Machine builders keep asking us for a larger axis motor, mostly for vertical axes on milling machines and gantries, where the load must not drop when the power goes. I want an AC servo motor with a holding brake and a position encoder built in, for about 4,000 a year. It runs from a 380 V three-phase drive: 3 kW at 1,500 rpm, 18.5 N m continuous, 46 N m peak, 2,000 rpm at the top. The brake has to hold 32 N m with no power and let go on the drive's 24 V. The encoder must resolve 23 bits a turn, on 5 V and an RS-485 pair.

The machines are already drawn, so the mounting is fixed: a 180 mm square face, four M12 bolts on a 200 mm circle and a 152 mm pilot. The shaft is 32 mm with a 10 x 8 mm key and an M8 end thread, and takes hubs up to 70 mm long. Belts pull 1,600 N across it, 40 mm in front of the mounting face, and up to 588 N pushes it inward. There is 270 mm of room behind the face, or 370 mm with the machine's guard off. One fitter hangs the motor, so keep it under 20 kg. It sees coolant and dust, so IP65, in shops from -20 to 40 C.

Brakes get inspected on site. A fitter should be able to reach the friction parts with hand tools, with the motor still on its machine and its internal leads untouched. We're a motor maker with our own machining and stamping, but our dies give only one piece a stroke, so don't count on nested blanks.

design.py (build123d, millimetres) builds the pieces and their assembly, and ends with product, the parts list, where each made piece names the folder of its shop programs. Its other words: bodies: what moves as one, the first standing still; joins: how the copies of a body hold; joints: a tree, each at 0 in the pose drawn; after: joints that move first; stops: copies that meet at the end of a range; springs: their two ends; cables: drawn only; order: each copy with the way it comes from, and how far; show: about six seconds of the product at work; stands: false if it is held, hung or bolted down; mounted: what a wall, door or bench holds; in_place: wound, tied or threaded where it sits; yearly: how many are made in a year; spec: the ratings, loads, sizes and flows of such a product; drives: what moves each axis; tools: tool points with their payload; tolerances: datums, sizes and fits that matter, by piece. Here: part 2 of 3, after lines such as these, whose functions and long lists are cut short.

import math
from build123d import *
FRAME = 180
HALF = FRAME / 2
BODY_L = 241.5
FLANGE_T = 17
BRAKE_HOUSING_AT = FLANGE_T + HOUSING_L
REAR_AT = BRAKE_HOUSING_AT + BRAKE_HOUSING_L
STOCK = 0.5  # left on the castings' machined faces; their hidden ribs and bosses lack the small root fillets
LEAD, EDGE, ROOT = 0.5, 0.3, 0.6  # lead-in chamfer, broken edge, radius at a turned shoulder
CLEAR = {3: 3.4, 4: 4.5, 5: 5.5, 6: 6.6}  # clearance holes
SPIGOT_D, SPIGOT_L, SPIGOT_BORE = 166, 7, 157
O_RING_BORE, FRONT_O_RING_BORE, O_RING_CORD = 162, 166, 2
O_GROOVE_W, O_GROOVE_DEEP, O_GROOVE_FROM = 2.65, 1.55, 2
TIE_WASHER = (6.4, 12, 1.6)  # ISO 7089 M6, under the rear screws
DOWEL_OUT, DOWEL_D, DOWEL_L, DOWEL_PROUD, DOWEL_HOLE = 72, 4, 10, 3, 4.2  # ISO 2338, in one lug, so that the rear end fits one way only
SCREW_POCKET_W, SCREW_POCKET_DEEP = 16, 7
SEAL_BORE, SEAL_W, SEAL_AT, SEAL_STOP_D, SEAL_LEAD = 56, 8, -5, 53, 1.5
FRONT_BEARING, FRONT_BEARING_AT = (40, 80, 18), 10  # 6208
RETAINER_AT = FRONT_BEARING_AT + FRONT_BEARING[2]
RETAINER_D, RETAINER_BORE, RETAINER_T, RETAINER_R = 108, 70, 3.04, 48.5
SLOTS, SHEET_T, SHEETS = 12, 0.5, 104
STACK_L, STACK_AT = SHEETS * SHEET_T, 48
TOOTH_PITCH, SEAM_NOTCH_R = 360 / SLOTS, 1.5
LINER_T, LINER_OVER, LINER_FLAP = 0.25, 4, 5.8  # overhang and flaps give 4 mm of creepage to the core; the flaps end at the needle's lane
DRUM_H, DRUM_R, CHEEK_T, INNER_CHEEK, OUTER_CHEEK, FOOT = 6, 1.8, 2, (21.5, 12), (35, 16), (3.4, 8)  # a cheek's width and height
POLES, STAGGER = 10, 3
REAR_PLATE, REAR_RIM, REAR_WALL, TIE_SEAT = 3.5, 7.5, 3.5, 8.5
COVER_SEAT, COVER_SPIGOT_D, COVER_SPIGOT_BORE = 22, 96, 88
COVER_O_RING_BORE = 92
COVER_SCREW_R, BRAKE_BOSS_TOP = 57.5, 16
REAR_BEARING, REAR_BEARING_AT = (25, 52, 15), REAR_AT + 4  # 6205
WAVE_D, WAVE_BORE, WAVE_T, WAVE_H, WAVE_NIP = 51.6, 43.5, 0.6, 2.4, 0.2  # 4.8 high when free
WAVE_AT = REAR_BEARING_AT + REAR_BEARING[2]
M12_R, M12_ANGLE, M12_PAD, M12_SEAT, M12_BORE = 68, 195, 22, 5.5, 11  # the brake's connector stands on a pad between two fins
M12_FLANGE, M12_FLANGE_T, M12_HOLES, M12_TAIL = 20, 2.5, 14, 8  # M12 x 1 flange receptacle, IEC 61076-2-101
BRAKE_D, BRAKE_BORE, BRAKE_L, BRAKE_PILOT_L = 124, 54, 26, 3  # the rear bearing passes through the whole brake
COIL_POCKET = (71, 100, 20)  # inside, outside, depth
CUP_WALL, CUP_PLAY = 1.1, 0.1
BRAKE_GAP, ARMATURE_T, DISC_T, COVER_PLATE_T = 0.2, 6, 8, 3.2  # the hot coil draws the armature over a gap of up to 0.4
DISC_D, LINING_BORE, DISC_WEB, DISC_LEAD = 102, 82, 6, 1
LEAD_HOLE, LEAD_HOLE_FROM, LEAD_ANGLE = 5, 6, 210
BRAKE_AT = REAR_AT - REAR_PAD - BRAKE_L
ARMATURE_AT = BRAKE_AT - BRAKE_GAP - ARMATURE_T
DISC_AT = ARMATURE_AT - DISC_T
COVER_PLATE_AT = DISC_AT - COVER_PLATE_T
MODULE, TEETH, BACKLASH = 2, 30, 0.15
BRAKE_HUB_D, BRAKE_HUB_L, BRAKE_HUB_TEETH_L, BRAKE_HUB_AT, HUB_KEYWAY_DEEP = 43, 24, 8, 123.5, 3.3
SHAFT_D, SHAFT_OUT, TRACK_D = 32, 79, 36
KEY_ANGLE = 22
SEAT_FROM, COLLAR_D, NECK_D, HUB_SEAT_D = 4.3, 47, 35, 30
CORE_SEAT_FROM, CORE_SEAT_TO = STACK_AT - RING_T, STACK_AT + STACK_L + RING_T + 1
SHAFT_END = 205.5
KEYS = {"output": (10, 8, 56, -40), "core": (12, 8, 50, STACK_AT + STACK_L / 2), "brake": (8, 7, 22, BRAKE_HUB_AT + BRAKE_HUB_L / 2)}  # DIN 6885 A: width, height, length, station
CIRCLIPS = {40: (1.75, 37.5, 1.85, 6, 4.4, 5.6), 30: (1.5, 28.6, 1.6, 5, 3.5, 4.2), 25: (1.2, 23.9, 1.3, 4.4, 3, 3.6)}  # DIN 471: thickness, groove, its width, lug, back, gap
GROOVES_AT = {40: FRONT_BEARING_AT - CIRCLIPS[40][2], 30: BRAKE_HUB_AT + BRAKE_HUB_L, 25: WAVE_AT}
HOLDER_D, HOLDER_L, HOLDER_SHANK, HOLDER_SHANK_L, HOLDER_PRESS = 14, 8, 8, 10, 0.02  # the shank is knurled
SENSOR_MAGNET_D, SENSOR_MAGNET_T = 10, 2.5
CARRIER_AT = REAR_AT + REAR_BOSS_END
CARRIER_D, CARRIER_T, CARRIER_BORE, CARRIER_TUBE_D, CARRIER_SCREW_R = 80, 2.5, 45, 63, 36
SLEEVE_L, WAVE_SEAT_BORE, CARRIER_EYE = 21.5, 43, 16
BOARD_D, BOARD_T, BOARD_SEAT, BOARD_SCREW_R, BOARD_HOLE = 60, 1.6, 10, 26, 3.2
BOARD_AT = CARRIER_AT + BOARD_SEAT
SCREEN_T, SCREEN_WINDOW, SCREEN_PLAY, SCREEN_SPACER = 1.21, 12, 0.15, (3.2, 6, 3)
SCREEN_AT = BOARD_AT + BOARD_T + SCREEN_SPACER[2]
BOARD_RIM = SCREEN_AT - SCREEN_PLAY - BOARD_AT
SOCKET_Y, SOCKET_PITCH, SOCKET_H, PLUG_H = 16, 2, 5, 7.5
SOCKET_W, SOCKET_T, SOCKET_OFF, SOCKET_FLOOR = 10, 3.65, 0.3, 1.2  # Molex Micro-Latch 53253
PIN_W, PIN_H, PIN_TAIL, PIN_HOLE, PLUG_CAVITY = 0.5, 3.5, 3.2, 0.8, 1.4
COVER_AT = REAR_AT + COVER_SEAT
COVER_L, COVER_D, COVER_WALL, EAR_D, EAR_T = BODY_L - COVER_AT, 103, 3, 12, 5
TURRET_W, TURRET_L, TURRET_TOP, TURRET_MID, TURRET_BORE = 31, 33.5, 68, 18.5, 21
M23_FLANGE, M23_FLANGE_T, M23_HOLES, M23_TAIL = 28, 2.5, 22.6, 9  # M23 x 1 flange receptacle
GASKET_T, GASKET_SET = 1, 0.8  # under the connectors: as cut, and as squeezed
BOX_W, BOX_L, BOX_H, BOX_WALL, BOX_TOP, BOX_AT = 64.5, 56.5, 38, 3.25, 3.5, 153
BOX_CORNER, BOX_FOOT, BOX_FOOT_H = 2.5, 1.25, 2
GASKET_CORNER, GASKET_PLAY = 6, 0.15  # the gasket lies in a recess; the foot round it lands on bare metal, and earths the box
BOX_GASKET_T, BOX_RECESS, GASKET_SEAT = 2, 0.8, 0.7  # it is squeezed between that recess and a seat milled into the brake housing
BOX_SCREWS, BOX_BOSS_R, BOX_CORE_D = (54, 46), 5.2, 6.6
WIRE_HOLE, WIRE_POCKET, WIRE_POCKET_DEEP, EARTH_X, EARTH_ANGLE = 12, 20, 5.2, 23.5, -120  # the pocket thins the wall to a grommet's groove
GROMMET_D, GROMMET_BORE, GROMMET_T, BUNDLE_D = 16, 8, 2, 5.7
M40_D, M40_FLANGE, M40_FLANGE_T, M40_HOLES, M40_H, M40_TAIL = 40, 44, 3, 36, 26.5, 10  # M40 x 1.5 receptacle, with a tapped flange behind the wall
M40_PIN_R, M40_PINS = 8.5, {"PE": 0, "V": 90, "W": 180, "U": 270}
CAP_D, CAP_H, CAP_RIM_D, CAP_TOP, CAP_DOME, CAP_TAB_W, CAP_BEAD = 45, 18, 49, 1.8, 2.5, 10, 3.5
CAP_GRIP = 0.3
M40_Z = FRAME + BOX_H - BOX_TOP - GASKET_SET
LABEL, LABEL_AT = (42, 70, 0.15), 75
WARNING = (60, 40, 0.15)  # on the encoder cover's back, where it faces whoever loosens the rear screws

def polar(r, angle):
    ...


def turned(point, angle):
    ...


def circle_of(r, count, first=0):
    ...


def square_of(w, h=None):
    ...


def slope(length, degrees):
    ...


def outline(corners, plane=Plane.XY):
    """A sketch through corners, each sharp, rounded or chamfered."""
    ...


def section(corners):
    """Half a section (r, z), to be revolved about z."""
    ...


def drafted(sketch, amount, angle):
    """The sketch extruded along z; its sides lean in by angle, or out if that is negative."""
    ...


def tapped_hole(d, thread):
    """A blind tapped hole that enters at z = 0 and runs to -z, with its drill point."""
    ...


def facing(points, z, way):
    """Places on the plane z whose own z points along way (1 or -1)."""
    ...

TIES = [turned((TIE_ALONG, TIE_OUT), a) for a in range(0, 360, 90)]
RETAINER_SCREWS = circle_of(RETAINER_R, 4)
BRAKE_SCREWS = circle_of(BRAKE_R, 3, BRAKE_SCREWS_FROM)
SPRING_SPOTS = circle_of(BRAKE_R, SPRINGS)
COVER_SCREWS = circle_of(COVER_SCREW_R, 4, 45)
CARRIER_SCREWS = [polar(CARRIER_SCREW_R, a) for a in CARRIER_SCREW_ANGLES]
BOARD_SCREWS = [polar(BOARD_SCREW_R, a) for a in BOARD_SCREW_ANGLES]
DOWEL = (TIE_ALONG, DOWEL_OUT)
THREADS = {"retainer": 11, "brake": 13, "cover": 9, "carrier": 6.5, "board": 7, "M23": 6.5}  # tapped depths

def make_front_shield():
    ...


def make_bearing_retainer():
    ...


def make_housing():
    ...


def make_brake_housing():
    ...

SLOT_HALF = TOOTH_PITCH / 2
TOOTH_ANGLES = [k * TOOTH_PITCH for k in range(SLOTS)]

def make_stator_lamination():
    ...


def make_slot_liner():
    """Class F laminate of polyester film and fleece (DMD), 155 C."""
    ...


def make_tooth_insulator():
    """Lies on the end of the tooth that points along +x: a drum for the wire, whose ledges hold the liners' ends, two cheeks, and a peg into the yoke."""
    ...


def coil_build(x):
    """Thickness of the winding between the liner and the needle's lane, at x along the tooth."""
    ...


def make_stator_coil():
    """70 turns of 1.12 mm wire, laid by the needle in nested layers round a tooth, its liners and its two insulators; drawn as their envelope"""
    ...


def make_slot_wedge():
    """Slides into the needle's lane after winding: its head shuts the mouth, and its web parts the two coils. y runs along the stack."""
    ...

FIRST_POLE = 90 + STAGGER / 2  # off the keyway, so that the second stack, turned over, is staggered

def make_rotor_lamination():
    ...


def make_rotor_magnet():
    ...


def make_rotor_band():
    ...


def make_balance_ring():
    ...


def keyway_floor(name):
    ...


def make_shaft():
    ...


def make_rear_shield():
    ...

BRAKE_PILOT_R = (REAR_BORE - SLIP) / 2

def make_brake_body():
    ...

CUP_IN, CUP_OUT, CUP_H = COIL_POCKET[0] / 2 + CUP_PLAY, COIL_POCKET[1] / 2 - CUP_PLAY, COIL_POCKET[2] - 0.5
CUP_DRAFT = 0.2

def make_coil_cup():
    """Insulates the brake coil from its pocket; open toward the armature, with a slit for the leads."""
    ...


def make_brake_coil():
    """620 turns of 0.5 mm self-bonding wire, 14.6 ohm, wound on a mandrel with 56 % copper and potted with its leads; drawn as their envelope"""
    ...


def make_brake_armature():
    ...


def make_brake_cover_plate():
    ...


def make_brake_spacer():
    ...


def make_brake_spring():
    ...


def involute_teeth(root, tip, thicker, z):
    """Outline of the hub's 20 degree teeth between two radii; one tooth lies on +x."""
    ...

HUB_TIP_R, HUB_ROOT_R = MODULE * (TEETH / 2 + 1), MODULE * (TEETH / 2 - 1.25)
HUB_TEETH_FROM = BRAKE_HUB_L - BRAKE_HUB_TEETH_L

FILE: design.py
def make_brake_hub():
    bore = HUB_SEAT_D / 2
    with BuildPart() as hub:
        extrude(involute_teeth(HUB_ROOT_R, HUB_TIP_R + 0.1, -BACKLASH, 0), BRAKE_HUB_L)
        revolve(section([(bore, 0, -2 * LEAD), (BRAKE_HUB_D / 2, 0, -LEAD), (BRAKE_HUB_D / 2, HUB_TEETH_FROM, ROOT), (HUB_TIP_R, HUB_TEETH_FROM, -LEAD), (HUB_TIP_R, BRAKE_HUB_L, -2 * LEAD), (bore, BRAKE_HUB_L, -EDGE)]), Axis.Z, mode=Mode.INTERSECT)
        with BuildSketch():
            Rectangle(bore + HUB_KEYWAY_DEEP, KEYS["brake"][0], align=(Align.MIN, Align.CENTER))
        extrude(amount=BRAKE_HUB_L, mode=Mode.SUBTRACT)
    return hub.part


DISC_STOCK = 0.3


def friction_disc_moulding():
    step, low, high = (DISC_T - DISC_WEB) / 2, -DISC_STOCK, DISC_T + DISC_STOCK
    with BuildPart() as disc:
        revolve(section([(0, step), (LINING_BORE / 2 - 1, step), (LINING_BORE / 2 + DISC_STOCK, low), (DISC_D / 2, low), (DISC_D / 2 - 0.2, high), (LINING_BORE / 2 + DISC_STOCK, high), (LINING_BORE / 2 - 1, DISC_T - step), (0, DISC_T - step)]), Axis.Z)
        add(involute_teeth(HUB_ROOT_R + 0.8, HUB_TIP_R + 0.4, 0.05, step))
        add(involute_teeth(HUB_ROOT_R + 0.9, HUB_TIP_R + 0.5, 0.25, DISC_T - step - DISC_LEAD))
        add(involute_teeth(HUB_ROOT_R + 1.6, HUB_TIP_R + 0.6, 1.5, DISC_T - step))  # the teeth are pointed toward the hub
        loft(ruled=True, mode=Mode.SUBTRACT)
    return disc.part


def make_friction_disc():
    with BuildPart() as disc:
        add(friction_disc_moulding())
        Cylinder(DISC_D, DISC_T, align=(Align.CENTER, Align.CENTER, Align.MIN), mode=Mode.INTERSECT)  # both linings are faced
    return disc.part


# ---- Encoder
MAGNET_POCKET_D = SENSOR_MAGNET_D + 0.1
WAVE_SEAT = WAVE_AT + WAVE_H - CARRIER_AT
BOARD_SEAT_D = BOARD_D + 0.2


def make_magnet_holder():
    shank, floor = (HOLDER_SHANK + HOLDER_PRESS) / 2, HOLDER_L - SENSOR_MAGNET_T
    with BuildPart() as holder:
        revolve(section([(0, -HOLDER_SHANK_L), (shank, -HOLDER_SHANK_L, -LEAD), (shank, 0, ROOT), (HOLDER_D / 2, 0, -EDGE), (HOLDER_D / 2, HOLDER_L, -EDGE), (MAGNET_POCKET_D / 2, HOLDER_L), (MAGNET_POCKET_D / 2, floor), (0, floor)]), Axis.Z)
    return holder.part


SLEEVE_BORE_CUT = [(REAR_BEARING[1] / 2 + 2 * LEAD, -SLEEVE_L), (REAR_BEARING[1] / 2, 2 * LEAD - SLEEVE_L), (REAR_BEARING[1] / 2, WAVE_SEAT), (WAVE_SEAT_BORE / 2, WAVE_SEAT), (WAVE_SEAT_BORE / 2, 0), (CARRIER_EYE / 2, 0)]
SLEEVE_CUT = [(BRAKE_PILOT_R - LEAD, -SLEEVE_L), (BRAKE_PILOT_R, LEAD - SLEEVE_L), (BRAKE_PILOT_R, 0, ROOT), (CARRIER_D / 2, 0)]
CARRIER_TOP = BOARD_SEAT + BOARD_RIM
CARRIER_TUBE_CUT = [(CARRIER_TUBE_D / 2 - EDGE, CARRIER_TOP), (CARRIER_TUBE_D / 2, CARRIER_TOP - EDGE), (CARRIER_TUBE_D / 2, CARRIER_T, 0.8), (CARRIER_D / 2, CARRIER_T, -EDGE), (CARRIER_D / 2, 0)]
BOARD_SEAT_CUT = [(BOARD_SEAT_D / 2 + EDGE, CARRIER_TOP), (BOARD_SEAT_D / 2, CARRIER_TOP - EDGE), (BOARD_SEAT_D / 2, BOARD_SEAT), (CARRIER_BORE / 2, BOARD_SEAT), (CARRIER_BORE / 2, CARRIER_T), (CARRIER_EYE / 2, CARRIER_T)]


def make_encoder_carrier():
    """A steel cartridge: its sleeve is the rear bearing's seat, its tube centres the board on that seat, and its floor leads the brake's stray flux round the sensor."""
    with BuildPart() as carrier:
        revolve(section([*SLEEVE_BORE_CUT[::-1], *SLEEVE_CUT, *CARRIER_TUBE_CUT[-2::-1], *BOARD_SEAT_CUT]), Axis.Z)
        with Locations(*CARRIER_SCREWS):
            Hole(CLEAR[3] / 2)
        with Locations(*facing(BOARD_SCREWS, BOARD_SEAT, 1)):
            add(tapped_hole(3, THREADS["board"]), mode=Mode.SUBTRACT)
    return carrier.part


BOARD_HOLES = [(-x, y) for x, y in BOARD_SCREWS]  # the board's top faces the magnet
SOCKET_PINS = [((k - 1.5) * SOCKET_PITCH, SOCKET_Y) for k in range(4)]


def make_encoder_board():
    """Sine and cosine of a TMR bridge go to a 24-bit converter, and the controller works the 23-bit angle out from them; all its chips are for 125 C."""
    with BuildPart() as board:
        with BuildSketch():
            Circle(BOARD_D / 2)
            with Locations(*BOARD_HOLES):
                Circle(BOARD_HOLE / 2, mode=Mode.SUBTRACT)
            with Locations(*SOCKET_PINS):
                Circle(PIN_HOLE / 2, mode=Mode.SUBTRACT)
        extrude(amount=BOARD_T)
    return board.part


def make_encoder_screen():
    """A steel lid on the carrier, with a window for the plug: together they cut the brake's field at the sensor from 20 to 3 mT."""
    with BuildPart() as screen:
        with BuildSketch():
            Circle(CARRIER_TUBE_D / 2)
            with Locations(*BOARD_SCREWS):
                Circle(CLEAR[3] / 2, mode=Mode.SUBTRACT)
            with Locations((0, SOCKET_Y + SOCKET_OFF)):
                Circle(SCREEN_WINDOW / 2, mode=Mode.SUBTRACT)
        extrude(amount=SCREEN_T)
    return screen.part


COVER_BORE_CUT = [(COVER_SPIGOT_D / 2 + 0.8, 0), (COVER_SPIGOT_D / 2, 0.8), (COVER_SPIGOT_D / 2, SPIGOT_L + 0.5), (COVER_SPIGOT_D / 2 - 1.5, SPIGOT_L + 2)]
TURRET = Plane((0, TURRET_TOP, TURRET_MID), x_dir=(-1, 0, 0), z_dir=(0, 1, 0))


def turret_core():
    """The bore under the feedback connector, drawn by a slide."""
    with BuildPart() as core:
        with Locations(TURRET.offset(2)):
            Cone(TURRET_BORE / 2, TURRET_BORE / 2 + 0.8, TURRET_TOP + 2 - 42, align=(Align.CENTER, Align.CENTER, Align.MAX))
    return core.part


def encoder_cover_room():
    inner = COVER_SPIGOT_D / 2 - STOCK
    with BuildPart() as room:
        revolve(section([(0, -STOCK), (inner, -STOCK), (inner - slope(COVER_L, 2), COVER_L - COVER_WALL, 3), (0, COVER_L - COVER_WALL)]), Axis.Z)
    return room.part


def turret_pocket():
    w, top = TURRET_W / 2 - 2.5, TURRET_TOP - 2.5
    return drafted(outline([(-w, COVER_D / 2, 1.5), (w, COVER_D / 2, 1.5), (w, top, 1.5), (-w, top, 1.5)], Plane.XY.offset(-STOCK)), 4.2, 5)


def encoder_cover_casting():
    base, w = Plane.XY.offset(-STOCK), TURRET_W / 2
    with BuildSketch(base) as ear:
        with Locations((COVER_SCREW_R - EAR_D / 2, 0)):
            SlotCenterToCenter(EAR_D, EAR_D)
    with BuildPart() as cover:
        revolve(section([(0, -STOCK), (COVER_D / 2, -STOCK), (COVER_D / 2 - slope(COVER_L, 2), COVER_L, 5), (0, COVER_L)]), Axis.Z)
        with PolarLocations(0, 4, 45):
            add(drafted(ear.sketch, EAR_T + STOCK, 2.5))
        add(drafted(outline([(-w, 35), (w, 35), (w, TURRET_TOP + 1, 2), (-w, TURRET_TOP + 1, 2)], base), TURRET_L + STOCK, 1.2))
        add(encoder_cover_room(), mode=Mode.SUBTRACT)
        add([turret_core(), turret_pocket()], mode=Mode.SUBTRACT)
    return cover.part


def make_encoder_cover():
    with BuildPart() as cover:
        add(encoder_cover_casting())
        revolve(section([(0, -1), (75, -1), (75, 0), *COVER_BORE_CUT, (0, SPIGOT_L + 2)]), Axis.Z, mode=Mode.SUBTRACT)
        split(bisect_by=TURRET, keep=Keep.BOTTOM)
        with Locations(*COVER_SCREWS):
            Hole(CLEAR[4] / 2)
        with Locations(TURRET):
            with Locations(*square_of(M23_HOLES)):
                add(tapped_hole(3, THREADS["M23"]), mode=Mode.SUBTRACT)
    return cover.part


# ---- Connector box
def box_room_corners(w, length):
    """Inside of the box, which steps round a screw boss in each corner."""
    x, y = BOX_SCREWS[0] / 2 - BOX_BOSS_R, BOX_SCREWS[1] / 2 - BOX_BOSS_R
    quarter = [(w / 2, y, 1.8), (x, y, BOX_BOSS_R), (x, length / 2, 1.8)]
    half = [*quarter, *[(-a, b, r) for a, b, r in quarter[::-1]]]
    return [*half, *[(-a, -b, r) for a, b, r in half]]


BOX_ROOM = box_room_corners(BOX_W - 2 * BOX_WALL, BOX_L - 2 * BOX_WALL)
BOX_SEAT = [(*p, BOX_CORNER + BOX_FOOT) for p in square_of(BOX_W + 2 * BOX_FOOT, BOX_L + 2 * BOX_FOOT)]
SINK_D = 6.8  # countersink for ISO 10642 M3


def connector_box_casting():
    base, ceiling = Plane.XY.offset(-STOCK), BOX_H - BOX_TOP
    upright = (Align.CENTER, Align.CENTER, Align.MIN)
    with BuildPart() as box:
        add(drafted(outline([(*p, BOX_CORNER) for p in square_of(BOX_W, BOX_L)], base), BOX_H + STOCK, 1))
        fillet(box.faces().sort_by(Axis.Z)[-1].edges(), 0.8)
        add(drafted(outline(BOX_SEAT, base), BOX_FOOT_H + STOCK, 15))
        add(drafted(outline(BOX_ROOM, base), ceiling + STOCK, 1.7), mode=Mode.SUBTRACT)
        fillet([e for f in box.faces().filter_by(Plane.XY) if abs(f.center().Z - ceiling) < 0.01 for e in f.edges()], 0.6)
        with Locations((0, 0, ceiling)):
            Cone(M40_D / 2 + 0.25, M40_D / 2 + 0.55, BOX_TOP, align=upright, mode=Mode.SUBTRACT)
        with Locations(*[(x, y, -STOCK) for x, y in square_of(*BOX_SCREWS)]):
            Cone(BOX_CORE_D / 2, CLEAR[4] / 2, BOX_H + STOCK, align=upright, mode=Mode.SUBTRACT)
    return box.part


def make_connector_box():
    with BuildPart() as box:
        add(connector_box_casting())
        split(bisect_by=Plane.XY)
        with BuildSketch():
            RectangleRounded(BOX_W, BOX_L, GASKET_CORNER)
        extrude(amount=BOX_RECESS, mode=Mode.SUBTRACT)
        with Locations(*facing(square_of(M40_HOLES), BOX_H, 1)):
            CounterSinkHole(CLEAR[3] / 2, SINK_D / 2, depth=BOX_TOP + 1, counter_sink_angle=90)
    return box.part


def make_box_gasket():
    with BuildPart() as gasket:
        with BuildSketch():
            RectangleRounded(BOX_W - 2 * GASKET_PLAY, BOX_L - 2 * GASKET_PLAY, GASKET_CORNER)
            add(outline(BOX_ROOM), mode=Mode.SUBTRACT)
            with Locations(*square_of(*BOX_SCREWS)):
                Circle(2.1, mode=Mode.SUBTRACT)
        extrude(amount=BOX_GASKET_T)
    return gasket.part


def flange_gasket(width, corner, bore, holes):
    with BuildPart() as gasket:
        with BuildSketch():
            RectangleRounded(width, width, corner)
            Circle(bore / 2, mode=Mode.SUBTRACT)
            with Locations(*square_of(holes)):
                Circle(1.6, mode=Mode.SUBTRACT)
        extrude(amount=GASKET_T)
    return gasket.part


def make_power_connector_gasket():
    return flange_gasket(M40_FLANGE, 5, M40_D + 0.1, M40_HOLES)


def make_feedback_connector_gasket():
    return flange_gasket(M23_FLANGE, 2.6, 20, M23_HOLES)


def make_brake_connector_gasket():
    return flange_gasket(M12_FLANGE, 2.6, M12_BORE, M12_HOLES)


def cap_tab_hollow():
    with BuildPart() as hollow:
        with Locations((0, -CAP_RIM_D / 2 - 1.5, CAP_H)):
            Cone(2.6, 2.2, CAP_BEAD, align=(Align.CENTER, Align.CENTER, Align.MIN))
        fillet(hollow.faces().sort_by(Axis.Z)[-1].edges(), 0.8)
    return hollow.part


def make_connector_cap():
    """Push-on dust cap with a rim and a pull tab; z = 0 is its mouth. The bore narrows onto the connector's thread."""
    mouth, top, rim = M40_D / 2, CAP_H + CAP_TOP, CAP_RIM_D / 2
    with BuildPart() as cap:
        with BuildSketch(Plane.XZ) as wall:
            with BuildLine():
                Polyline((mouth - 2, CAP_H), (mouth - CAP_GRIP - 0.1, CAP_H), (mouth - CAP_GRIP + 0.1, 0.9), (mouth + 0.6, 0), (CAP_D / 2 - 0.6, 0), (CAP_D / 2 - 0.2, 0.6), (CAP_D / 2 + 0.1, CAP_H), (rim, CAP_H), (rim - 0.1, top), (mouth - 1, top))
                RadiusArc((mouth - 1, top), (0, top + CAP_DOME), -((mouth - 1) ** 2 + CAP_DOME**2) / (2 * CAP_DOME))
                Line((0, top + CAP_DOME), (0, CAP_H + CAP_DOME))
                RadiusArc((0, CAP_H + CAP_DOME), (mouth - 2, CAP_H), ((mouth - 2) ** 2 + CAP_DOME**2) / (2 * CAP_DOME))
            make_face()
            fillet([v for v in wall.vertices() if abs(v.Y - CAP_H) < 0.01 and mouth - 1 < v.X < rim - 1], 0.6)
        revolve(axis=Axis.Z)
        with BuildSketch(Plane.XY.offset(CAP_H)):
            with Locations((0, -rim - 1.5)):
                Circle(CAP_TAB_W / 2)
        extrude(amount=CAP_TOP + CAP_BEAD, taper=8)
        fillet(cap.faces().filter_by(Plane.XY).sort_by(Axis.Z)[-1].edges(), 1.5)
        add(cap_tab_hollow(), mode=Mode.SUBTRACT)
    return cap.part


# ---- Bought parts
def ball_path(bore, outside, width, play=0):
    with BuildPart() as path:
        with Locations((0, 0, width / 2)):
            Torus((bore + outside) / 4, 0.15 * (outside - bore) + play)
    return path.part


def make_inner_ring(bore, outside, width):
    r = bore / 2 + 0.3 * (outside - bore) / 2
    with BuildPart() as ring:
        revolve(section([(bore / 2, 0, 1), (r, 0), (r, width), (bore / 2, width, 1)]), Axis.Z)
        add(ball_path(bore, outside, width, 0.05), mode=Mode.SUBTRACT)
    return ring.part


def make_outer_ring(bore, outside, width):
    """With both seals, and the balls that stand in the inner ring's raceway."""
    r, land = bore / 2 + 0.3 * (outside - bore) / 2 + 0.05, outside / 2 - 0.27 * (outside - bore) / 2
    with BuildPart() as ring:
        revolve(section([(r, 0.6), (land, 0.6), (land, 0), (outside / 2, 0, 1), (outside / 2, width, 1), (land, width), (land, width - 0.6), (r, width - 0.6)]), Axis.Z)
        add(ball_path(bore, outside, width))
    return ring.part


def make_shaft_seal():
    r, h, w = TRACK_D / 2, (SEAL_BORE - TRACK_D) / 2, SEAL_W
    case = [(0.93, 0), (1, 0.1), (1, 0.9), (0.93, 1), (0.76, 1), (0.72, 0.95), (0.72, 0.28)]
    lips = [(0.3, 0.28), (0.25, 0.42), (0.3, 0.56), (0.4, 0.6), (0.4, 0.72), (0.3, 0.76), (0.36, 0.88), (0.23, 0.95), (0, 0.72), (0.19, 0.28), (0.2, 0.18), (0, 0.1), (0, 0.04), (0.22, 0.02), (0.22, 0)]
    with BuildPart() as seal:
        revolve(section([*[(r + a * h, b * w) for a, b in case], *[(r + a * w, b * w) for a, b in lips]]), Axis.Z)
    return seal.part


def make_o_ring(bore):
    with BuildPart() as ring:
        Torus((bore + O_RING_CORD) / 2, O_RING_CORD / 2)
    return ring.part


def make_key(name):
    wide, high, length, _ = KEYS[name]
    with BuildPart() as key:
        with BuildSketch():
            SlotOverall(length, wide)
        extrude(amount=high)
        chamfer(key.faces().sort_by(Axis.Z)[0].edges() + key.faces().sort_by(Axis.Z)[-1].edges(), 0.5)
    return key.part


def make_circlip(d):
    thick, groove, _, lug, back, gap = CIRCLIPS[d]
    inner, across = groove / 2, gap / 2 + 2.5
    with BuildPart() as clip:
        with BuildSketch():
            with Locations((0, 0.2 * back)):
                Circle(inner + 0.8 * back)
            with Locations((-across, -0.6 * inner), (across, -0.6 * inner)):
                Rectangle(5, inner + lug, align=(Align.CENTER, Align.MAX))
            Circle(inner + lug, mode=Mode.INTERSECT)
            Circle(inner, mode=Mode.SUBTRACT)
            Rectangle(gap, inner + 2 * lug, align=(Align.CENTER, Align.MAX), mode=Mode.SUBTRACT)
            down = math.sqrt((inner + lug - 2.4) ** 2 - across**2)
            with Locations((-across, -down), (across, -down)):
                Circle(1.1, mode=Mode.SUBTRACT)
        extrude(amount=thick)
    return clip.part


def make_wave_washer():
    wave = (WAVE_H + WAVE_NIP - WAVE_T) / 2
    rims = [Edge.make_spline([(*polar(d / 2, a), wave + polar(wave, 3 * a)[0]) for a in range(0, 360, 10)], periodic=True) for d in (WAVE_BORE, WAVE_D)]
    with BuildPart() as washer:
        extrude(Face.make_surface_from_curves(*rims), WAVE_T, dir=(0, 0, 1))
    return washer.part


def shank_corners(d, length):
    return [(d / 2, -length, -0.1 * d), (0, -length)]


def make_cap_screw(d, length):  # ISO 4762
    head, key = {4: (7, 3), 5: (8.5, 4), 6: (10, 5)}[d]
    with BuildPart() as screw:
        revolve(section([(0, d), (head / 2, d, -0.1 * d), (head / 2, 0), (d / 2, 0), *shank_corners(d, length)]), Axis.Z)
        with BuildSketch(Plane.XY.offset(d)):
            RegularPolygon(key / 2, 6, major_radius=False)
        extrude(amount=-0.55 * d, mode=Mode.SUBTRACT)
    return screw.part


def make_pan_screw(d, length):  # ISO 7045
    head, high = {3: (5.6, 2.4), 4: (8, 3.1)}[d]
    with BuildPart() as screw:
        revolve(section([(0, high), (head / 2, high, 0.55 * high), (head / 2, 0), (d / 2, 0), *shank_corners(d, length)]), Axis.Z)
        with BuildSketch(Plane.XY.offset(high)):
            Rectangle(d, 0.2 * d)
            Rectangle(0.2 * d, d)
        extrude(amount=-0.6 * high, mode=Mode.SUBTRACT)
    return screw.part


def make_countersunk_screw():  # ISO 10642 M3 x 8
    with BuildPart() as screw:
        revolve(section([(0, 0), (3.36, 0), (1.5, -1.86), *shank_corners(3, 8)]), Axis.Z)
        with BuildSketch():
            RegularPolygon(1, 6, major_radius=False)
        extrude(amount=-1.3, mode=Mode.SUBTRACT)
    return screw.part


def make_sleeve(bore, outside, length):  # a washer or a spacer
    with BuildPart() as sleeve:
        revolve(section([(bore / 2, 0), (outside / 2, 0), (outside / 2, length), (bore / 2, length)]), Axis.Z)
    return sleeve.part


def make_dowel():  # ISO 2338
    with BuildPart() as dowel:
        revolve(section([(0, 0), (DOWEL_D / 2, 0, -EDGE), (DOWEL_D / 2, DOWEL_L, -EDGE), (0, DOWEL_L)]), Axis.Z)
    return dowel.part


def make_power_connector():
    """z = 0 is the flange's outer face; four crimp pins that snap in from behind, and three keys in the shell, which the earth pin's spring bonds."""
    upright = (Align.CENTER, Align.CENTER, Align.MIN)
    with BuildPart() as connector:
        with BuildSketch():
            RectangleRounded(M40_FLANGE, M40_FLANGE, 5)
            with Locations(*square_of(M40_HOLES)):
                Circle(1.5, mode=Mode.SUBTRACT)
        extrude(amount=-M40_FLANGE_T)
        revolve(section([(0, 2 - M40_TAIL), (15.5, 2 - M40_TAIL, -0.5), (15.5, -1), (M40_D / 2, -1), (M40_D / 2, M40_H, -0.8), (17.5, M40_H, -0.5), (17.5, 7), (0, 7)]), Axis.Z)
        for angle, wide in ((-90, 5), (30, 3), (150, 3)):
            with Locations(Location((*polar(17, angle), 7), (0, 0, angle))):
                Box(2, wide, M40_H - 9, align=upright)
        for name, angle in M40_PINS.items():
            with Locations((*polar(M40_PIN_R, angle), -M40_TAIL)):
                Cylinder(1.8, M40_TAIL + M40_H - (3 if name == "PE" else 5), align=upright)
    return connector.part


M23_PINS = [*circle_of(6.5, 12, 90), *circle_of(2.9, 5, 90)]


def make_feedback_connector():
    upright = (Align.CENTER, Align.CENTER, Align.MIN)
    with BuildPart() as connector:
        with BuildSketch():
            RectangleRounded(M23_FLANGE, M23_FLANGE, 2.6)
            with Locations(*square_of(M23_HOLES)):
                Circle(1.6, mode=Mode.SUBTRACT)
        extrude(amount=M23_FLANGE_T)
        revolve(section([(0, 3 - M23_TAIL), (9.5, 3 - M23_TAIL, -0.5), (9.5, 1), (10.9, 1), (10.9, 8), (11.5, 8.6), (11.5, 20, -0.6), (9.8, 20, -EDGE), (9.8, 9), (0, 9)]), Axis.Z)
        for angle, wide in ((90, 3), (210, 1.8), (330, 1.8)):
            with Locations(Location((*polar(9.5, angle), 9), (0, 0, angle))):
                Box(1.4, wide, 9, align=upright)
        with Locations(*[(x, y, -M23_TAIL) for x, y in M23_PINS]):
            Cylinder(0.5, M23_TAIL + 16, align=upright)
    return connector.part


M12_PINS = circle_of(2.5, 4, 45)


def make_brake_connector():
    upright = (Align.CENTER, Align.CENTER, Align.MIN)
    with BuildPart() as connector:
        with BuildSketch():
            RectangleRounded(M12_FLANGE, M12_FLANGE, 2.6)
            with Locations(*square_of(M12_HOLES)):
                Circle(1.6, mode=Mode.SUBTRACT)
        extrude(amount=M12_FLANGE_T)
        revolve(section([(0, 4 - M12_TAIL), (5, 4 - M12_TAIL, -0.5), (5, 1), (5.4, 1), (5.4, 5), (6, 5.6), (6, 15, -0.6), (4.3, 15, -EDGE), (4.3, 6), (0, 6)]), Axis.Z)
        with Locations((4.2, 0, 6)):
            Box(1.4, 1.3, 8, align=upright)
        with Locations(*[(x, y, -M12_TAIL) for x, y in M12_PINS]):
            Cylinder(0.5, M12_TAIL + 12, align=upright)
    return connector.part


def make_encoder_socket():
    upright = (Align.CENTER, Align.CENTER, Align.MIN)
    with BuildPart() as socket:
        with Locations((0, SOCKET_OFF, 0)):
            Box(SOCKET_W, SOCKET_T, SOCKET_H, align=upright)
            with Locations((0, 0, SOCKET_FLOOR)):
                Box(SOCKET_W - 1, SOCKET_T - 1, SOCKET_H, align=upright, mode=Mode.SUBTRACT)
            with Locations((0, -SOCKET_T / 2, 2)):
                Box(4, 1.5, SOCKET_H, align=upright, mode=Mode.SUBTRACT)  # polarising slot
        with Locations(*[(x, 0, -PIN_TAIL) for x, _ in SOCKET_PINS]):
            Box(PIN_W, PIN_W, PIN_TAIL + PIN_H, align=upright)
    return socket.part


def make_encoder_plug():
    upright = (Align.CENTER, Align.CENTER, Align.MIN)
    with BuildPart() as plug:
        with Locations((0, SOCKET_OFF, 0)):
            with Locations((0, 0, SOCKET_FLOOR)):
                Box(SOCKET_W - 0.96, SOCKET_T - 0.96, PLUG_H - SOCKET_FLOOR, align=upright)
            with Locations((0, 0, SOCKET_H)):
                Box(SOCKET_W - 0.1, SOCKET_T - 0.1, PLUG_H - SOCKET_H, align=upright)
            with Locations((0, 0.4 - SOCKET_T / 2, 2.2)):
                Box(3.8, 0.7, PLUG_H - 2.2, align=upright)
        with Locations(*[(x, 0) for x, _ in SOCKET_PINS]):
            Box(PLUG_CAVITY, PLUG_CAVITY, PLUG_H, align=upright, mode=Mode.SUBTRACT)  # for the wires' crimp contacts
    return plug.part


def make_sensor_magnet():
    with BuildPart() as magnet:
        revolve(section([(0, 0), (SENSOR_MAGNET_D / 2, 0, -0.2), (SENSOR_MAGNET_D / 2, SENSOR_MAGNET_T, -0.2), (0, SENSOR_MAGNET_T)]), Axis.Z)
    return magnet.part


LUG_T, LUG_REACH, LUG_BARREL = 0.75, 11, 3.3
WASHER_T, TIE_HEAD_W = 0.9, 4.7


def make_earth_lug():
    with BuildPart() as lug:
        with BuildSketch():
            Circle(4)
            Rectangle(6.8, 2.8, align=(Align.MIN, Align.CENTER))
            Circle(2.15, mode=Mode.SUBTRACT)
        extrude(amount=LUG_T)
        with BuildSketch(Plane.YZ.offset(LUG_REACH)):
            with Locations((0, LUG_BARREL / 2 + 0.05)):
                Circle(LUG_BARREL / 2)
                Circle(LUG_BARREL / 2 - LUG_T, mode=Mode.SUBTRACT)
        extrude(amount=-4.8)
    return lug.part


def make_spring_washer():  # DIN 127 B M4
    with BuildPart() as washer:
        revolve(section([(2.05, 0), (3.8, 0), (3.8, WASHER_T), (2.05, WASHER_T)]), Axis.Z)
        with Locations(Location((3, 0, WASHER_T / 2), (30, 0, 0))):
            Box(3, 0.3, 4, mode=Mode.SUBTRACT)
    return washer.part


def make_lead_grommet():
    bore, groove, rim, t = GROMMET_BORE / 2, WIRE_HOLE / 2, GROMMET_D / 2, GROMMET_T
    with BuildPart() as grommet:
        revolve(section([(bore, t, 0.4), (rim, t, 0.8), (rim, 0, 0.8), (groove, 0), (groove, -t), (rim, -t, 0.8), (rim, -2 * t, 0.8), (bore, -2 * t, 0.4)]), Axis.Z)
    return grommet.part


def make_cable_tie():
    r = BUNDLE_D / 2
    with BuildPart() as tie:
        Cylinder(r + 1, 2.5)
        with Locations((-r - 2.1, 0, 0)):
            Box(3.6, 5, TIE_HEAD_W)
        Cylinder(r, TIE_HEAD_W, mode=Mode.SUBTRACT)
    return tie.part


def make_label(wide, high, thick):
    with BuildPart() as label:
        with BuildSketch():
            RectangleRounded(wide, high, 2)
        extrude(amount=thick)
    return label.part


# ---- Places
MOTOR = Plane((0, 0, HALF), x_dir=(-1, 0, 0), z_dir=(0, 1, 0)).location
FLIP = Rot(0, 180, 0)


def at(station, spot=(0, 0), angle=0):
    return MOTOR * Location((*spot, station), (0, 0, angle))


def on_shaft(station, angle=0):
    return at(station, angle=KEY_ANGLE + angle)


def key_place(name):
    return on_shaft(KEYS[name][3]) * Plane((0, keyway_floor(name), 0), x_dir=(0, 0, 1), z_dir=(0, 1, 0)).location


M23_PLACE = Location((0, COVER_AT + TURRET_MID, HALF + TURRET_TOP + GASKET_SET))
M12_PLACE = at(REAR_AT + M12_SEAT + GASKET_SET, polar(M12_R, M12_ANGLE), M12_ANGLE)
SINK = (GASKET_T - GASKET_SET) / 2
SEAT_Z = FRAME - GASKET_SEAT
GROMMET_Z = FRAME - WIRE_POCKET_DEEP
CABLE_TIE_Z = GROMMET_Z + GROMMET_T + TIE_HEAD_W / 2

if __name__ == "__main__":
    stator_sheet, rotor_sheet, magnet = make_stator_lamination(), make_rotor_lamination(), make_rotor_magnet()
    liner, insulator, coil, ring = make_slot_liner(), make_tooth_insulator(), make_stator_coil(), make_balance_ring()
    spring, spacer, o_ring = make_brake_spring(), make_brake_spacer(), make_o_ring(O_RING_BORE)
    m6x20, m6x80, m5x55, m4x12 = make_cap_screw(6, 20), make_cap_screw(6, 80), make_cap_screw(5, 55), make_cap_screw(4, 12)
    m3x8, m3x12, m4x45, sunk = make_pan_screw(3, 8), make_pan_screw(3, 12), make_pan_screw(4, 45), make_countersunk_screw()
    wedge, dowel, tie_washer, screen_spacer = make_slot_wedge(), make_dowel(), make_sleeve(*TIE_WASHER), make_sleeve(*SCREEN_SPACER)
    o_mid = O_GROOVE_FROM + O_GROOVE_W / 2
    assembly = Compound(children=[
        at(0) * make_front_shield(),  # Front shield-1
        at(FLANGE_T) * make_housing(),  # Housing-1
        at(BRAKE_HOUSING_AT) * make_brake_housing(),  # Brake housing-1
        at(REAR_AT) * make_rear_shield(),  # Rear shield-1
        at(COVER_AT) * make_encoder_cover(),  # Encoder cover-1
        at(FLANGE_T - o_mid) * make_o_ring(FRONT_O_RING_BORE),  # Front O-ring-1
        *[at(z) * o_ring for z in (BRAKE_HOUSING_AT + o_mid, REAR_AT - o_mid)],  # Body O-ring
        at(COVER_AT + o_mid) * make_o_ring(COVER_O_RING_BORE),  # Cover O-ring-1
        *[at(SCREW_POCKET_DEEP, p) * FLIP * m6x20 for p in TIES],  # Front screw, thread lock
        *[at(REAR_AT + TIE_SEAT, p) * tie_washer for p in TIES],  # Rear washer
        *[at(REAR_AT + TIE_SEAT + TIE_WASHER[2], p) * m6x80 for p in TIES],  # Rear screw, thread lock
        *[at(z, DOWEL) * dowel for z in (BRAKE_HOUSING_AT - DOWEL_PROUD, REAR_AT + DOWEL_PROUD - DOWEL_L)],  # Dowel pin
        *[at(COVER_AT + EAR_T, p) * m4x12 for p in COVER_SCREWS],  # Cover screw, thread lock
        at(SEAL_AT) * make_shaft_seal(),  # Shaft seal-1
        at(FRONT_BEARING_AT) * make_outer_ring(*FRONT_BEARING),  # Front bearing outer ring-1
        at(FRONT_BEARING_AT) * make_inner_ring(*FRONT_BEARING),  # Front bearing inner ring-1
        at(RETAINER_AT) * make_bearing_retainer(),  # Bearing retainer-1
        *[at(RETAINER_AT + RETAINER_T, p) * m4x12 for p in RETAINER_SCREWS],  # Retainer screw, thread lock
        at(REAR_BEARING_AT) * make_outer_ring(*REAR_BEARING),  # Rear bearing outer ring-1
        at(REAR_BEARING_AT) * make_inner_ring(*REAR_BEARING),  # Rear bearing inner ring-1
        at(WAVE_AT) * make_wave_washer(),  # Wave washer-1
        *[at(STACK_AT + k * SHEET_T) * stator_sheet for k in range(SHEETS)],  # Stator lamination

        *[at(STACK_AT - LINER_OVER, angle=a - SLOT_HALF) * liner for a in TOOTH_ANGLES],  # Slot liner
        *[at(STACK_AT, angle=a) * Rot(180, 0, 0) * insulator for a in TOOTH_ANGLES],  # Tooth insulator
        *[at(STACK_AT + STACK_L, angle=a) * insulator for a in TOOTH_ANGLES],  # Tooth insulator
        *[at(STACK_AT + STACK_L / 2, angle=a) * coil for a in TOOTH_ANGLES],  # Stator coil
        *[at(STACK_AT + STACK_L / 2, angle=a - SLOT_HALF) * Rot(90, 0, 0) * wedge for a in TOOTH_ANGLES],  # Slot wedge
        on_shaft(0) * make_shaft(),  # Shaft-1
        key_place("output") * make_key("output"),  # Output key-1
        key_place("core") * make_key("core"),  # Core key-1
        key_place("brake") * make_key("brake"),  # Brake key-1
        on_shaft(FRONT_BEARING_AT - CIRCLIPS[40][0]) * make_circlip(40),  # Front circlip-1
        on_shaft(GROOVES_AT[30]) * make_circlip(30),  # Hub circlip-1
        on_shaft(GROOVES_AT[25]) * make_circlip(25),  # Rear circlip-1
        *[on_shaft(z) * ring for z in (CORE_SEAT_FROM, STACK_AT + STACK_L)],  # Balance ring
        *[on_shaft(STACK_AT + k * SHEET_T) * rotor_sheet for k in range(SHEETS // 2)],  # Rotor lamination
        *[on_shaft(STACK_AT + (k + 1) * SHEET_T) * FLIP * rotor_sheet for k in range(SHEETS // 2, SHEETS)],  # Rotor lamination
        *[on_shaft(STACK_AT + row * STACK_L / 2, FIRST_POLE - row * STAGGER + k * 360 / POLES) * magnet for row in (0, 1) for k in range(POLES)],  # Rotor magnet
        on_shaft(STACK_AT) * make_rotor_band(),  # Rotor band-1
        on_shaft(BRAKE_HUB_AT, 90) * make_brake_hub(),  # Brake hub-1
        on_shaft(DISC_AT + DISC_T, 90) * FLIP * make_friction_disc(),  # Friction disc-1
        at(BRAKE_AT, angle=LEAD_ANGLE - 90) * make_brake_body(),  # Brake body-1
        at(BRAKE_AT + COIL_POCKET[2] - CUP_H, angle=LEAD_ANGLE - 90) * make_coil_cup(),  # Coil cup-1
        at(BRAKE_AT + COIL_POCKET[2] - CUP_H) * make_brake_coil(),  # Brake coil-1
        *[at(BRAKE_AT - BRAKE_GAP, p) * spring for p in SPRING_SPOTS],  # Brake spring
        at(ARMATURE_AT) * make_brake_armature(),  # Brake armature-1
        *[at(DISC_AT, p) * spacer for p in BRAKE_SCREWS],  # Brake spacer
        at(COVER_PLATE_AT) * make_brake_cover_plate(),  # Brake cover plate-1
        *[at(COVER_PLATE_AT, p) * FLIP * m5x55 for p in BRAKE_SCREWS],  # Brake screw, thread lock
        M12_PLACE * Pos(0, 0, -GASKET_SET - SINK) * make_brake_connector_gasket(),  # Brake connector gasket-1
        M12_PLACE * make_brake_connector(),  # Brake connector-1
        *[M12_PLACE * Pos(x, y, M12_FLANGE_T) * m3x8 for x, y in square_of(M12_HOLES)],  # Brake connector screw, thread lock
        on_shaft(SHAFT_END) * make_magnet_holder(),  # Magnet holder-1
        on_shaft(SHAFT_END + HOLDER_L - SENSOR_MAGNET_T) * make_sensor_magnet(),  # Encoder magnet-1
        at(CARRIER_AT) * make_encoder_carrier(),  # Encoder carrier-1
        *[at(CARRIER_AT + CARRIER_T, p) * m3x8 for p in CARRIER_SCREWS],  # Carrier screw, thread lock
        at(BOARD_AT + BOARD_T) * FLIP * make_encoder_board(),  # Encoder board-1
        *[at(BOARD_AT + BOARD_T, p) * screen_spacer for p in BOARD_SCREWS],  # Screen spacer
        at(SCREEN_AT) * make_encoder_screen(),  # Encoder screen-1
        *[at(SCREEN_AT + SCREEN_T, p) * m3x12 for p in BOARD_SCREWS],  # Board screw, thread lock
        at(BOARD_AT + BOARD_T, (0, SOCKET_Y)) * make_encoder_socket(),  # Encoder socket-1
        at(BOARD_AT + BOARD_T, (0, SOCKET_Y)) * make_encoder_plug(),  # Encoder plug-1
        M23_PLACE * Pos(0, 0, -GASKET_SET - SINK) * make_feedback_connector_gasket(),  # Feedback connector gasket-1
        M23_PLACE * make_feedback_connector(),  # Feedback connector-1
        *[M23_PLACE * Pos(x, y, M23_FLANGE_T) * m3x8 for x, y in square_of(M23_HOLES)],  # Feedback connector screw, thread lock
        Location((0, BOX_AT, (SEAT_Z + FRAME + BOX_RECESS - BOX_GASKET_T) / 2)) * make_box_gasket(),  # Box gasket-1
        Location((0, BOX_AT, FRAME)) * make_connector_box(),  # Connector box-1
        *[Location((x, BOX_AT + y, FRAME + BOX_H)) * m4x45 for x, y in square_of(*BOX_SCREWS)],  # Box screw, thread lock
        Location((0, BOX_AT, M40_Z - SINK)) * make_power_connector_gasket(),  # Power connector gasket-1
        Location((0, BOX_AT, M40_Z)) * make_power_connector(),  # Power connector-1
        *[Location((x, BOX_AT + y, FRAME + BOX_H - 0.04)) * sunk for x, y in square_of(M40_HOLES)],  # Power connector screw, thread lock
        Location((0, BOX_AT, M40_Z + M40_H - CAP_H)) * make_connector_cap(),  # Connector cap-1
        Location((EARTH_X, BOX_AT, SEAT_Z), (0, 0, EARTH_ANGLE)) * make_earth_lug(),  # Earth lug-1
        Location((EARTH_X, BOX_AT, SEAT_Z + LUG_T)) * make_spring_washer(),  # Earth washer-1
        Location((EARTH_X, BOX_AT, SEAT_Z + LUG_T + WASHER_T)) * make_pan_screw(4, 8),  # Earth screw-1
        Location((0, BOX_AT, GROMMET_Z)) * make_lead_grommet(),  # Lead grommet-1
        Location((0, BOX_AT, CABLE_TIE_Z)) * make_cable_tie(),  # Cable tie-1
        Location((HALF, LABEL_AT, HALF), (0, 90, 0)) * make_label(*LABEL),  # Rating label-1
        at(BODY_L) * make_label(*WARNING),  # Warning label-1
    ])


# ---- Wiring
def world(x, y, z):
    """A point of the motor's own frame, in the product's."""
    return [-x, z, HALF + y]


def wire(d, colour, *stops):
    """Each stop is a point and a direction, in the product's frame."""
    return {"d": d, "finish": f"{colour} plastic", "through": [["frame", list(p), list(way)] for p, way in stops]}


UP, DOWN, BACK, FORE, RIGHT = [0, 0, 1], [0, 0, -1], [0, 1, 0], [0, -1, 0], [1, 0, 0]
LINK_D, PHASE_D, BRAKE_LEAD_D, SIGNAL_D = 1.5, 2.6, 1.5, 1.1
IN_BUNDLE = dict(zip("UVW", circle_of((BUNDLE_D - PHASE_D) / 2, 3, -90)))
CHEEKS_END, SERVICE_LOOP_R = STACK_AT + STACK_L + OUTER_CHEEK[1], 15
SLACK_R, SLACK_FROM, SLACK_PITCH, SLACK_TURN, SLACK_END = 22, FRAME + 8, 11.5, 216, 70  # the power leads lie coiled in the box, with 120 mm to spare


def coil_end(k, r, side=0):
    """Where a wire leaves the rear end turn of coil k, at radius r."""
    return world(*turned((r, side), TOOTH_ANGLES[k % SLOTS]), STACK_AT + STACK_L + DRUM_H + coil_build(r))


def round_the_axis(r, angle, station, way):
    """A stop on a circle about the shaft; way is 1 if the wire runs toward larger angles."""
    x, y = polar(way, angle)
    return world(*polar(r, angle), station), [y, 0, x]


def link(first, last, r, rise):
    """A sleeved link from coil first round to coil last, laced down on the end turns."""
    way = 1 if last > first else -1
    a, b = first * TOOTH_PITCH + way * 10, last * TOOTH_PITCH - way * 10
    steps = math.ceil(abs(b - a) / 20)
    arc = [round_the_axis(r, a + (b - a) * i / steps, CHEEKS_END + rise, way) for i in range(steps + 1)]
    return wire(LINK_D, "white", (coil_end(first, r, 1.5 * way), BACK), *arc, (coil_end(last, r, -1.5 * way), FORE))


def in_box(r, angle, z):
    x, y = polar(r, angle)
    return [x, BOX_AT + y, z]


def slack_loop(name):
    """Out from the middle of the box, clockwise round its wall, and in and up to a pin."""
    pin, rise = M40_PINS[name], SLACK_PITCH / (math.tau * SLACK_R)
    first, top = pin + SLACK_END + SLACK_TURN, SLACK_FROM + SLACK_PITCH * SLACK_TURN / 360
    out = [(r, first + angle, SLACK_FROM, first + heading, 0) for r, angle, heading in ((10, 41, 41), (18.6, 25, -24))]
    coiled = [(SLACK_R, first - turn, SLACK_FROM + SLACK_PITCH * turn / 360, first - turn - 90, rise) for turn in range(0, SLACK_TURN + 1, SLACK_TURN // 4)]
    stops = [(in_box(r, angle, z), [*polar(1, heading), up]) for r, angle, z, heading, up in (*out, *coiled, (15, pin + 31, top + 0.3, pin - 116, rise))]
    return *stops, (in_box(M40_PIN_R, pin, M40_Z - M40_TAIL), UP)


def phase_lead(name, colour, k, x, *between):
    """Past the brake, through the grommet and the tie that keeps the leads from sliding back, into the box."""
    u, v = IN_BUNDLE[name]
    riser = [([u, BOX_AT + v, z], UP) for z in (GROMMET_Z - 2 * GROMMET_T, CABLE_TIE_Z)]
    return wire(PHASE_D, colour, (coil_end(k, 68), BACK), *between, ([x, BOX_AT - 12, HALF + 70], BACK), *riser, *slack_loop(name))


def earth_lead():
    x, y = polar(LUG_REACH, EARTH_ANGLE)
    return wire(PHASE_D, "green", ([EARTH_X + x, BOX_AT + y, SEAT_Z + LUG_BARREL / 2], [*polar(1, EARTH_ANGLE), 0]), *slack_loop("PE")[3:])


def brake_lead(colour, pin):
    """From the coil to a pin of the brake's connector, by a loop that lets the connector be wired outside the shield."""
    (x, y), station, bend = M12_PINS[pin], BRAKE_AT + LEAD_HOLE_FROM, 6
    side = -math.copysign(BRAKE_LEAD_D / 2 + 0.05, x)
    r, far = M12_R + 2.5 - side, LEAD_ANGLE + 20
    out = [(world(*turned((u, side), LEAD_ANGLE), station), outward(LEAD_ANGLE)) for u in (CUP_OUT - CUP_WALL - CUP_DRAFT, BRAKE_D / 2 + 1)]
    loop = [*[round_the_axis(r, a, station, 1) for a in (LEAD_ANGLE + 6.5, far)], (world(*polar(r, far + 5), station + bend), BACK), *[round_the_axis(r, a, station + 2 * bend, -1) for a in (far, M12_ANGLE + 9)]]
    return wire(BRAKE_LEAD_D, colour, *out, *loop, (world(*turned((M12_R + x, y), M12_ANGLE), REAR_AT + M12_SEAT + GASKET_SET - M12_TAIL), BACK))


def signal_wire(k, colour, pin):
    """From pin k of the socket, through the plug, to the connector, by a loop that lets the cover be lifted clear of the plug."""
    x, y, top = SOCKET_PINS[k][0], BOARD_AT + BOARD_T + PLUG_H, HALF + TURRET_TOP + GASKET_SET - M23_TAIL
    end, r, level = [M23_PINS[pin][0], COVER_AT + TURRET_MID + M23_PINS[pin][1]], SERVICE_LOOP_R - x, y + 6
    loop = ([x, level, HALF + SOCKET_Y - 5.5], DOWN), ([x, level, HALF], DOWN), ([x + r, level, HALF - r], RIGHT), ([x + 2 * r, level, HALF], UP)
    return wire(SIGNAL_D, colour, *[([x, station, HALF + SOCKET_Y], BACK) for station in (y - PLUG_H + PIN_H, y)], *loop, ([*end, top - 16], UP), ([*end, top], UP))


def copies(name, count, first=1):
    return [f"{name}-{k}" for k in range(first, first + count)]


def one_by_one(names, way, travel):
    return [{"put": [name], "from": way, "travel": travel} for name in names]


def put(names, way, travel):
    return {"put": [names] if isinstance(names, str) else names, "from": way, "travel": travel}


def outward(angle):
    x, y = polar(1, angle)
    return [-x, 0, y]


STATOR_SHEETS, ROTOR_SHEETS, MAGNETS, COILS = copies("Stator lamination", SHEETS), copies("Rotor lamination", SHEETS), copies("Rotor magnet", 2 * POLES), copies("Stator coil", SLOTS)
KEY_WAY = outward(90 + KEY_ANGLE)
FRONT_BEARING_NAME, REAR_BEARING_NAME = "deep groove ball bearing 6208-2RS, 40 x 80 x 18", "deep groove ball bearing 6205-2RS, 25 x 52 x 15"
BLACK, BRIGHT = "black paint", "bright steel"


def made(folder, material, finish, **more):
    return {"folder": folder, "material": material, "finish": finish, **more}


def bought(name, material, finish, grams, **more):
    return {"bought": name, "material": material, "finish": finish, "grams": grams, **more}


def fit(r, z, size, **more):
    return {"at": [r, 0, z], "size": size, **more}


def screw(name):
    return {"bought": name, "finish": "zinc steel"}


product = {
    "name": "180 mm flange AC servo motor, 380 V 3 kW, with holding brake and 23-bit encoder",
    "yearly": 4000,
    "pieces": {
        "Front shield": made("front_shield", "aluminium A380", "aluminium", inside=BLACK),  # black all over, but bright where it is machined
        "Housing": made("housing", "aluminium 6063-T6", BLACK),
        "Brake housing": made("brake_housing", "aluminium 6063-T6", BLACK),
        "Rear shield": made("rear_shield", "aluminium A380", BLACK),
        "Encoder cover": made("encoder_cover", "aluminium A380", BLACK),
        "Connector box": made("connector_box", "aluminium A380", BLACK),
        "Connector cap": made("connector_cap", "TPE", "black plastic"),
        "Bearing retainer": made("bearing_retainer", "structural steel S355", "zinc steel"),
        "Shaft": made("shaft", "steel C45", BRIGHT),
        "Stator lamination": made("stator_lamination", "electrical steel M400-50A", "steel"),
        "Rotor lamination": made("rotor_lamination", "electrical steel M400-50A", "steel"),  # from its own strip, not from the stator's centre, as a die gives one piece a stroke
        "Slot liner": made("slot_liner", "PET", "white plastic"),
        "Tooth insulator": made("tooth_insulator", "PPS-GF40", "#e6d9b8 plastic"),
        "Slot wedge": made("slot_wedge", "PPS-GF40", "#e6d9b8 plastic"),
        "Balance ring": made("balance_ring", "aluminium 7075-T6", "aluminium"),
        "Brake body": made("brake_body", "mild steel S235", "zinc steel"),
        "Coil cup": made("coil_cup", "PPS-GF40", "#e6d9b8 plastic"),
        "Brake armature": made("brake_armature", "mild steel S235", "blackened steel"),
        "Brake cover plate": made("brake_cover_plate", "mild steel S235", "blackened steel"),
        "Brake spacer": made("brake_spacer", "stainless steel 303", "stainless steel"),
        "Brake spring": made("brake_spring", "spring steel", "steel"),
        "Brake hub": made("brake_hub", "steel C45", "steel"),
        "Friction disc": made("friction_disc", "bakelite", "#5a3a28 plastic"),
        "Magnet holder": made("magnet_holder", "brass C360", "brass"),
        "Encoder carrier": made("encoder_carrier", "mild steel S235", "blackened steel"),
        "Encoder screen": made("encoder_screen", "mild steel S235", "zinc steel"),
        "Encoder board": made("encoder_board", "FR4", "green plastic"),
        "Box gasket": made("box_gasket", "rubber NBR", "black rubber"),
        "Power connector gasket": bought("flange gasket for M40 receptacle, NBR, 1 mm", "rubber NBR", "black rubber", 0.8),
        "Feedback connector gasket": bought("flange gasket for M23 receptacle, NBR, 1 mm", "rubber NBR", "black rubber", 0.4),
        "Brake connector gasket": bought("flange gasket for M12 receptacle, NBR, 1 mm", "rubber NBR", "black rubber", 0.3),
        "Stator coil": bought("enamelled copper winding wire 1.12 mm, class H, 70 turns wound on the tooth", "copper", "copper", 110),
        "Brake coil": bought("enamelled copper winding wire 0.5 mm, class H, potted as a brake coil 24 V 39 W for 32 N m", "copper", "copper", 315),
        "Rotor magnet": bought("neodymium arc magnet N45UH, 27 x 26 x 4.5", "neodymium magnet", "nickel", 19),  # magnetised in place, north and south in turn
        "Rotor band": bought("glass fibre banding tape with epoxy, 0.3 mm", "glass fibre", "#d8cf9a plastic", 9),
        "Encoder magnet": bought("disc magnet 10 x 2.5, magnetised across, for a 23-bit magnetic encoder", "neodymium magnet", "nickel", 1.5),
        "Front bearing outer ring": bought(FRONT_BEARING_NAME, "bearing steel 100Cr6", BRIGHT, 255),
        "Front bearing inner ring": bought(FRONT_BEARING_NAME, "bearing steel 100Cr6", BRIGHT, 115),
        "Rear bearing outer ring": bought(REAR_BEARING_NAME, "bearing steel 100Cr6", BRIGHT, 88),
        "Rear bearing inner ring": bought(REAR_BEARING_NAME, "bearing steel 100Cr6", BRIGHT, 40),
        "Wave washer": bought("wave spring washer for bearing 6205, 51.6 x 43.5 x 0.6, free height 4.8, 100 N", "spring steel", BRIGHT, 2.9, flexible=True),
        "Shaft seal": bought("rotary shaft seal 36 x 56 x 8, type AS, fkm", "rubber FKM", "black rubber", 25),
        "Front O-ring": {"bought": f"ORING {FRONT_O_RING_BORE}x{O_RING_CORD}"},
        "Body O-ring": {"bought": f"ORING {O_RING_BORE}x{O_RING_CORD}"},
        "Cover O-ring": {"bought": f"ORING {COVER_O_RING_BORE}x{O_RING_CORD}"},
        "Output key": bought("parallel key DIN6885 A 10 x 8 x 56, steel C45", "steel C45", BRIGHT, 34),
        "Core key": bought("parallel key DIN6885 A 12 x 8 x 50, steel C45", "steel C45", BRIGHT, 35),
        "Brake key": bought("parallel key DIN6885 A 8 x 7 x 22, steel C45", "steel C45", BRIGHT, 9),
        "Front circlip": bought("shaft circlip DIN 471 40 x 1.75, groove 37.5 x 1.85", "spring steel", "blackened spring steel", 6, flexible=True),
        "Hub circlip": bought("shaft circlip DIN 471 30 x 1.5, groove 28.6 x 1.6", "spring steel", "blackened spring steel", 3.3, flexible=True),
        "Rear circlip": bought("shaft circlip DIN 471 25 x 1.2, groove 23.9 x 1.3", "spring steel", "blackened spring steel", 1.9, flexible=True),
        "Power connector": bought("M40 flange receptacle, 4 crimp pins (3 phases, earth bonded to the shell), 630 V 70 A, IP67", "zinc", "black paint", 130,
                                  threads=[{"male": False, "d": 3, "pitch": 0.5, "from": [x, y, 0], "to": [x, y, -M40_FLANGE_T]} for x, y in square_of(M40_HOLES)]),
        "Feedback connector": bought("M23 flange receptacle, 17 pins, 125 V 7 A, IP67", "zinc", "nickel", 38),
        "Brake connector": bought("M12 flange receptacle, 4 pins, 250 V 4 A, IP67, 105 C", "zinc", "nickel", 12),
        "Encoder socket": bought("Molex Micro-Latch header 53253-0470, 4 pins, 2 A, 105 C", "pa66", "white plastic", 0.3),
        "Encoder plug": bought("Molex Micro-Latch plug 51065-0400, 4 pins, 2 A, 105 C", "pa66", "white plastic", 0.3),
        "Earth lug": bought("bare crimp ring terminal M4, 0.5-1.5 mm2", "copper", "tin", 0.6),
        "Earth washer": bought("spring lock washer M4, DIN 127 B, 4.1 x 7.6 x 0.9", "zinc steel", "zinc steel", 0.2),
        "Lead grommet": bought("silicone rubber grommet for a 12 mm hole, 12 x 8, 2 mm panel, 200 C", "silicone", "black rubber", 0.7, flexible=True),
        "Cable tie": bought("cable tie 2.5 x 100, heat-stabilised nylon, 80 N", "pa66", "white plastic", 0.3, flexible=True),
        "Screen spacer": bought("aluminium round spacer M3 x 3, plain, outside 6", "aluminium 6061-T6", "aluminium", 0.2),
        "Rating label": bought("self-adhesive polyester rating label 70 x 42", "PET", "silver plastic", 0.6),
        "Warning label": bought("self-adhesive polyester warning label 60 x 40, printed 'Prop the whole axis before slackening the belt or loosening the rear screws'", "PET", "yellow plastic", 0.5),
        "Front screw, thread lock": screw("ISO4762 M6x20"),
        "Rear screw, thread lock": screw("ISO4762 M6x80"),
        "Rear washer": screw("ISO7089 M6"),
        "Dowel pin": {"bought": f"ISO2338 {DOWEL_D}x{DOWEL_L}", "finish": BRIGHT},
        "Brake screw, thread lock": screw("ISO4762 M5x55"),
        "Cover screw, thread lock": screw("ISO4762 M4x12"),
        "Retainer screw, thread lock": screw("ISO4762 M4x12"),
        "Carrier screw, thread lock": screw("ISO7045 M3x8"),
        "Board screw, thread lock": screw("ISO7045 M3x12"),
        "Brake connector screw, thread lock": screw("ISO7045 M3x8"),  # the lock also seals the thread, which is open to the inside
        "Feedback connector screw, thread lock": screw("ISO7045 M3x8"),
        "Box screw, thread lock": screw("ISO7045 M4x45"),
        "Power connector screw, thread lock": screw("ISO10642 M3x8"),  # the lock also seals the thread, which is open to the inside
        "Earth screw": screw("ISO7045 M4x8"),
    },
    "bodies": {
        "frame": ["Front shield-1"],
        "rotor": ["Shaft-1", "Output key-1", "Core key-1", "Brake key-1", "Front circlip-1", "Hub circlip-1", "Rear circlip-1", "Front bearing inner ring-1", "Rear bearing inner ring-1",
                  *copies("Balance ring", 2), *ROTOR_SHEETS, *MAGNETS, "Rotor band-1", "Brake hub-1", "Friction disc-1", "Magnet holder-1", "Encoder magnet-1"],  # the disc also floats along the hub's teeth
        "armature": ["Brake armature-1"],
    },
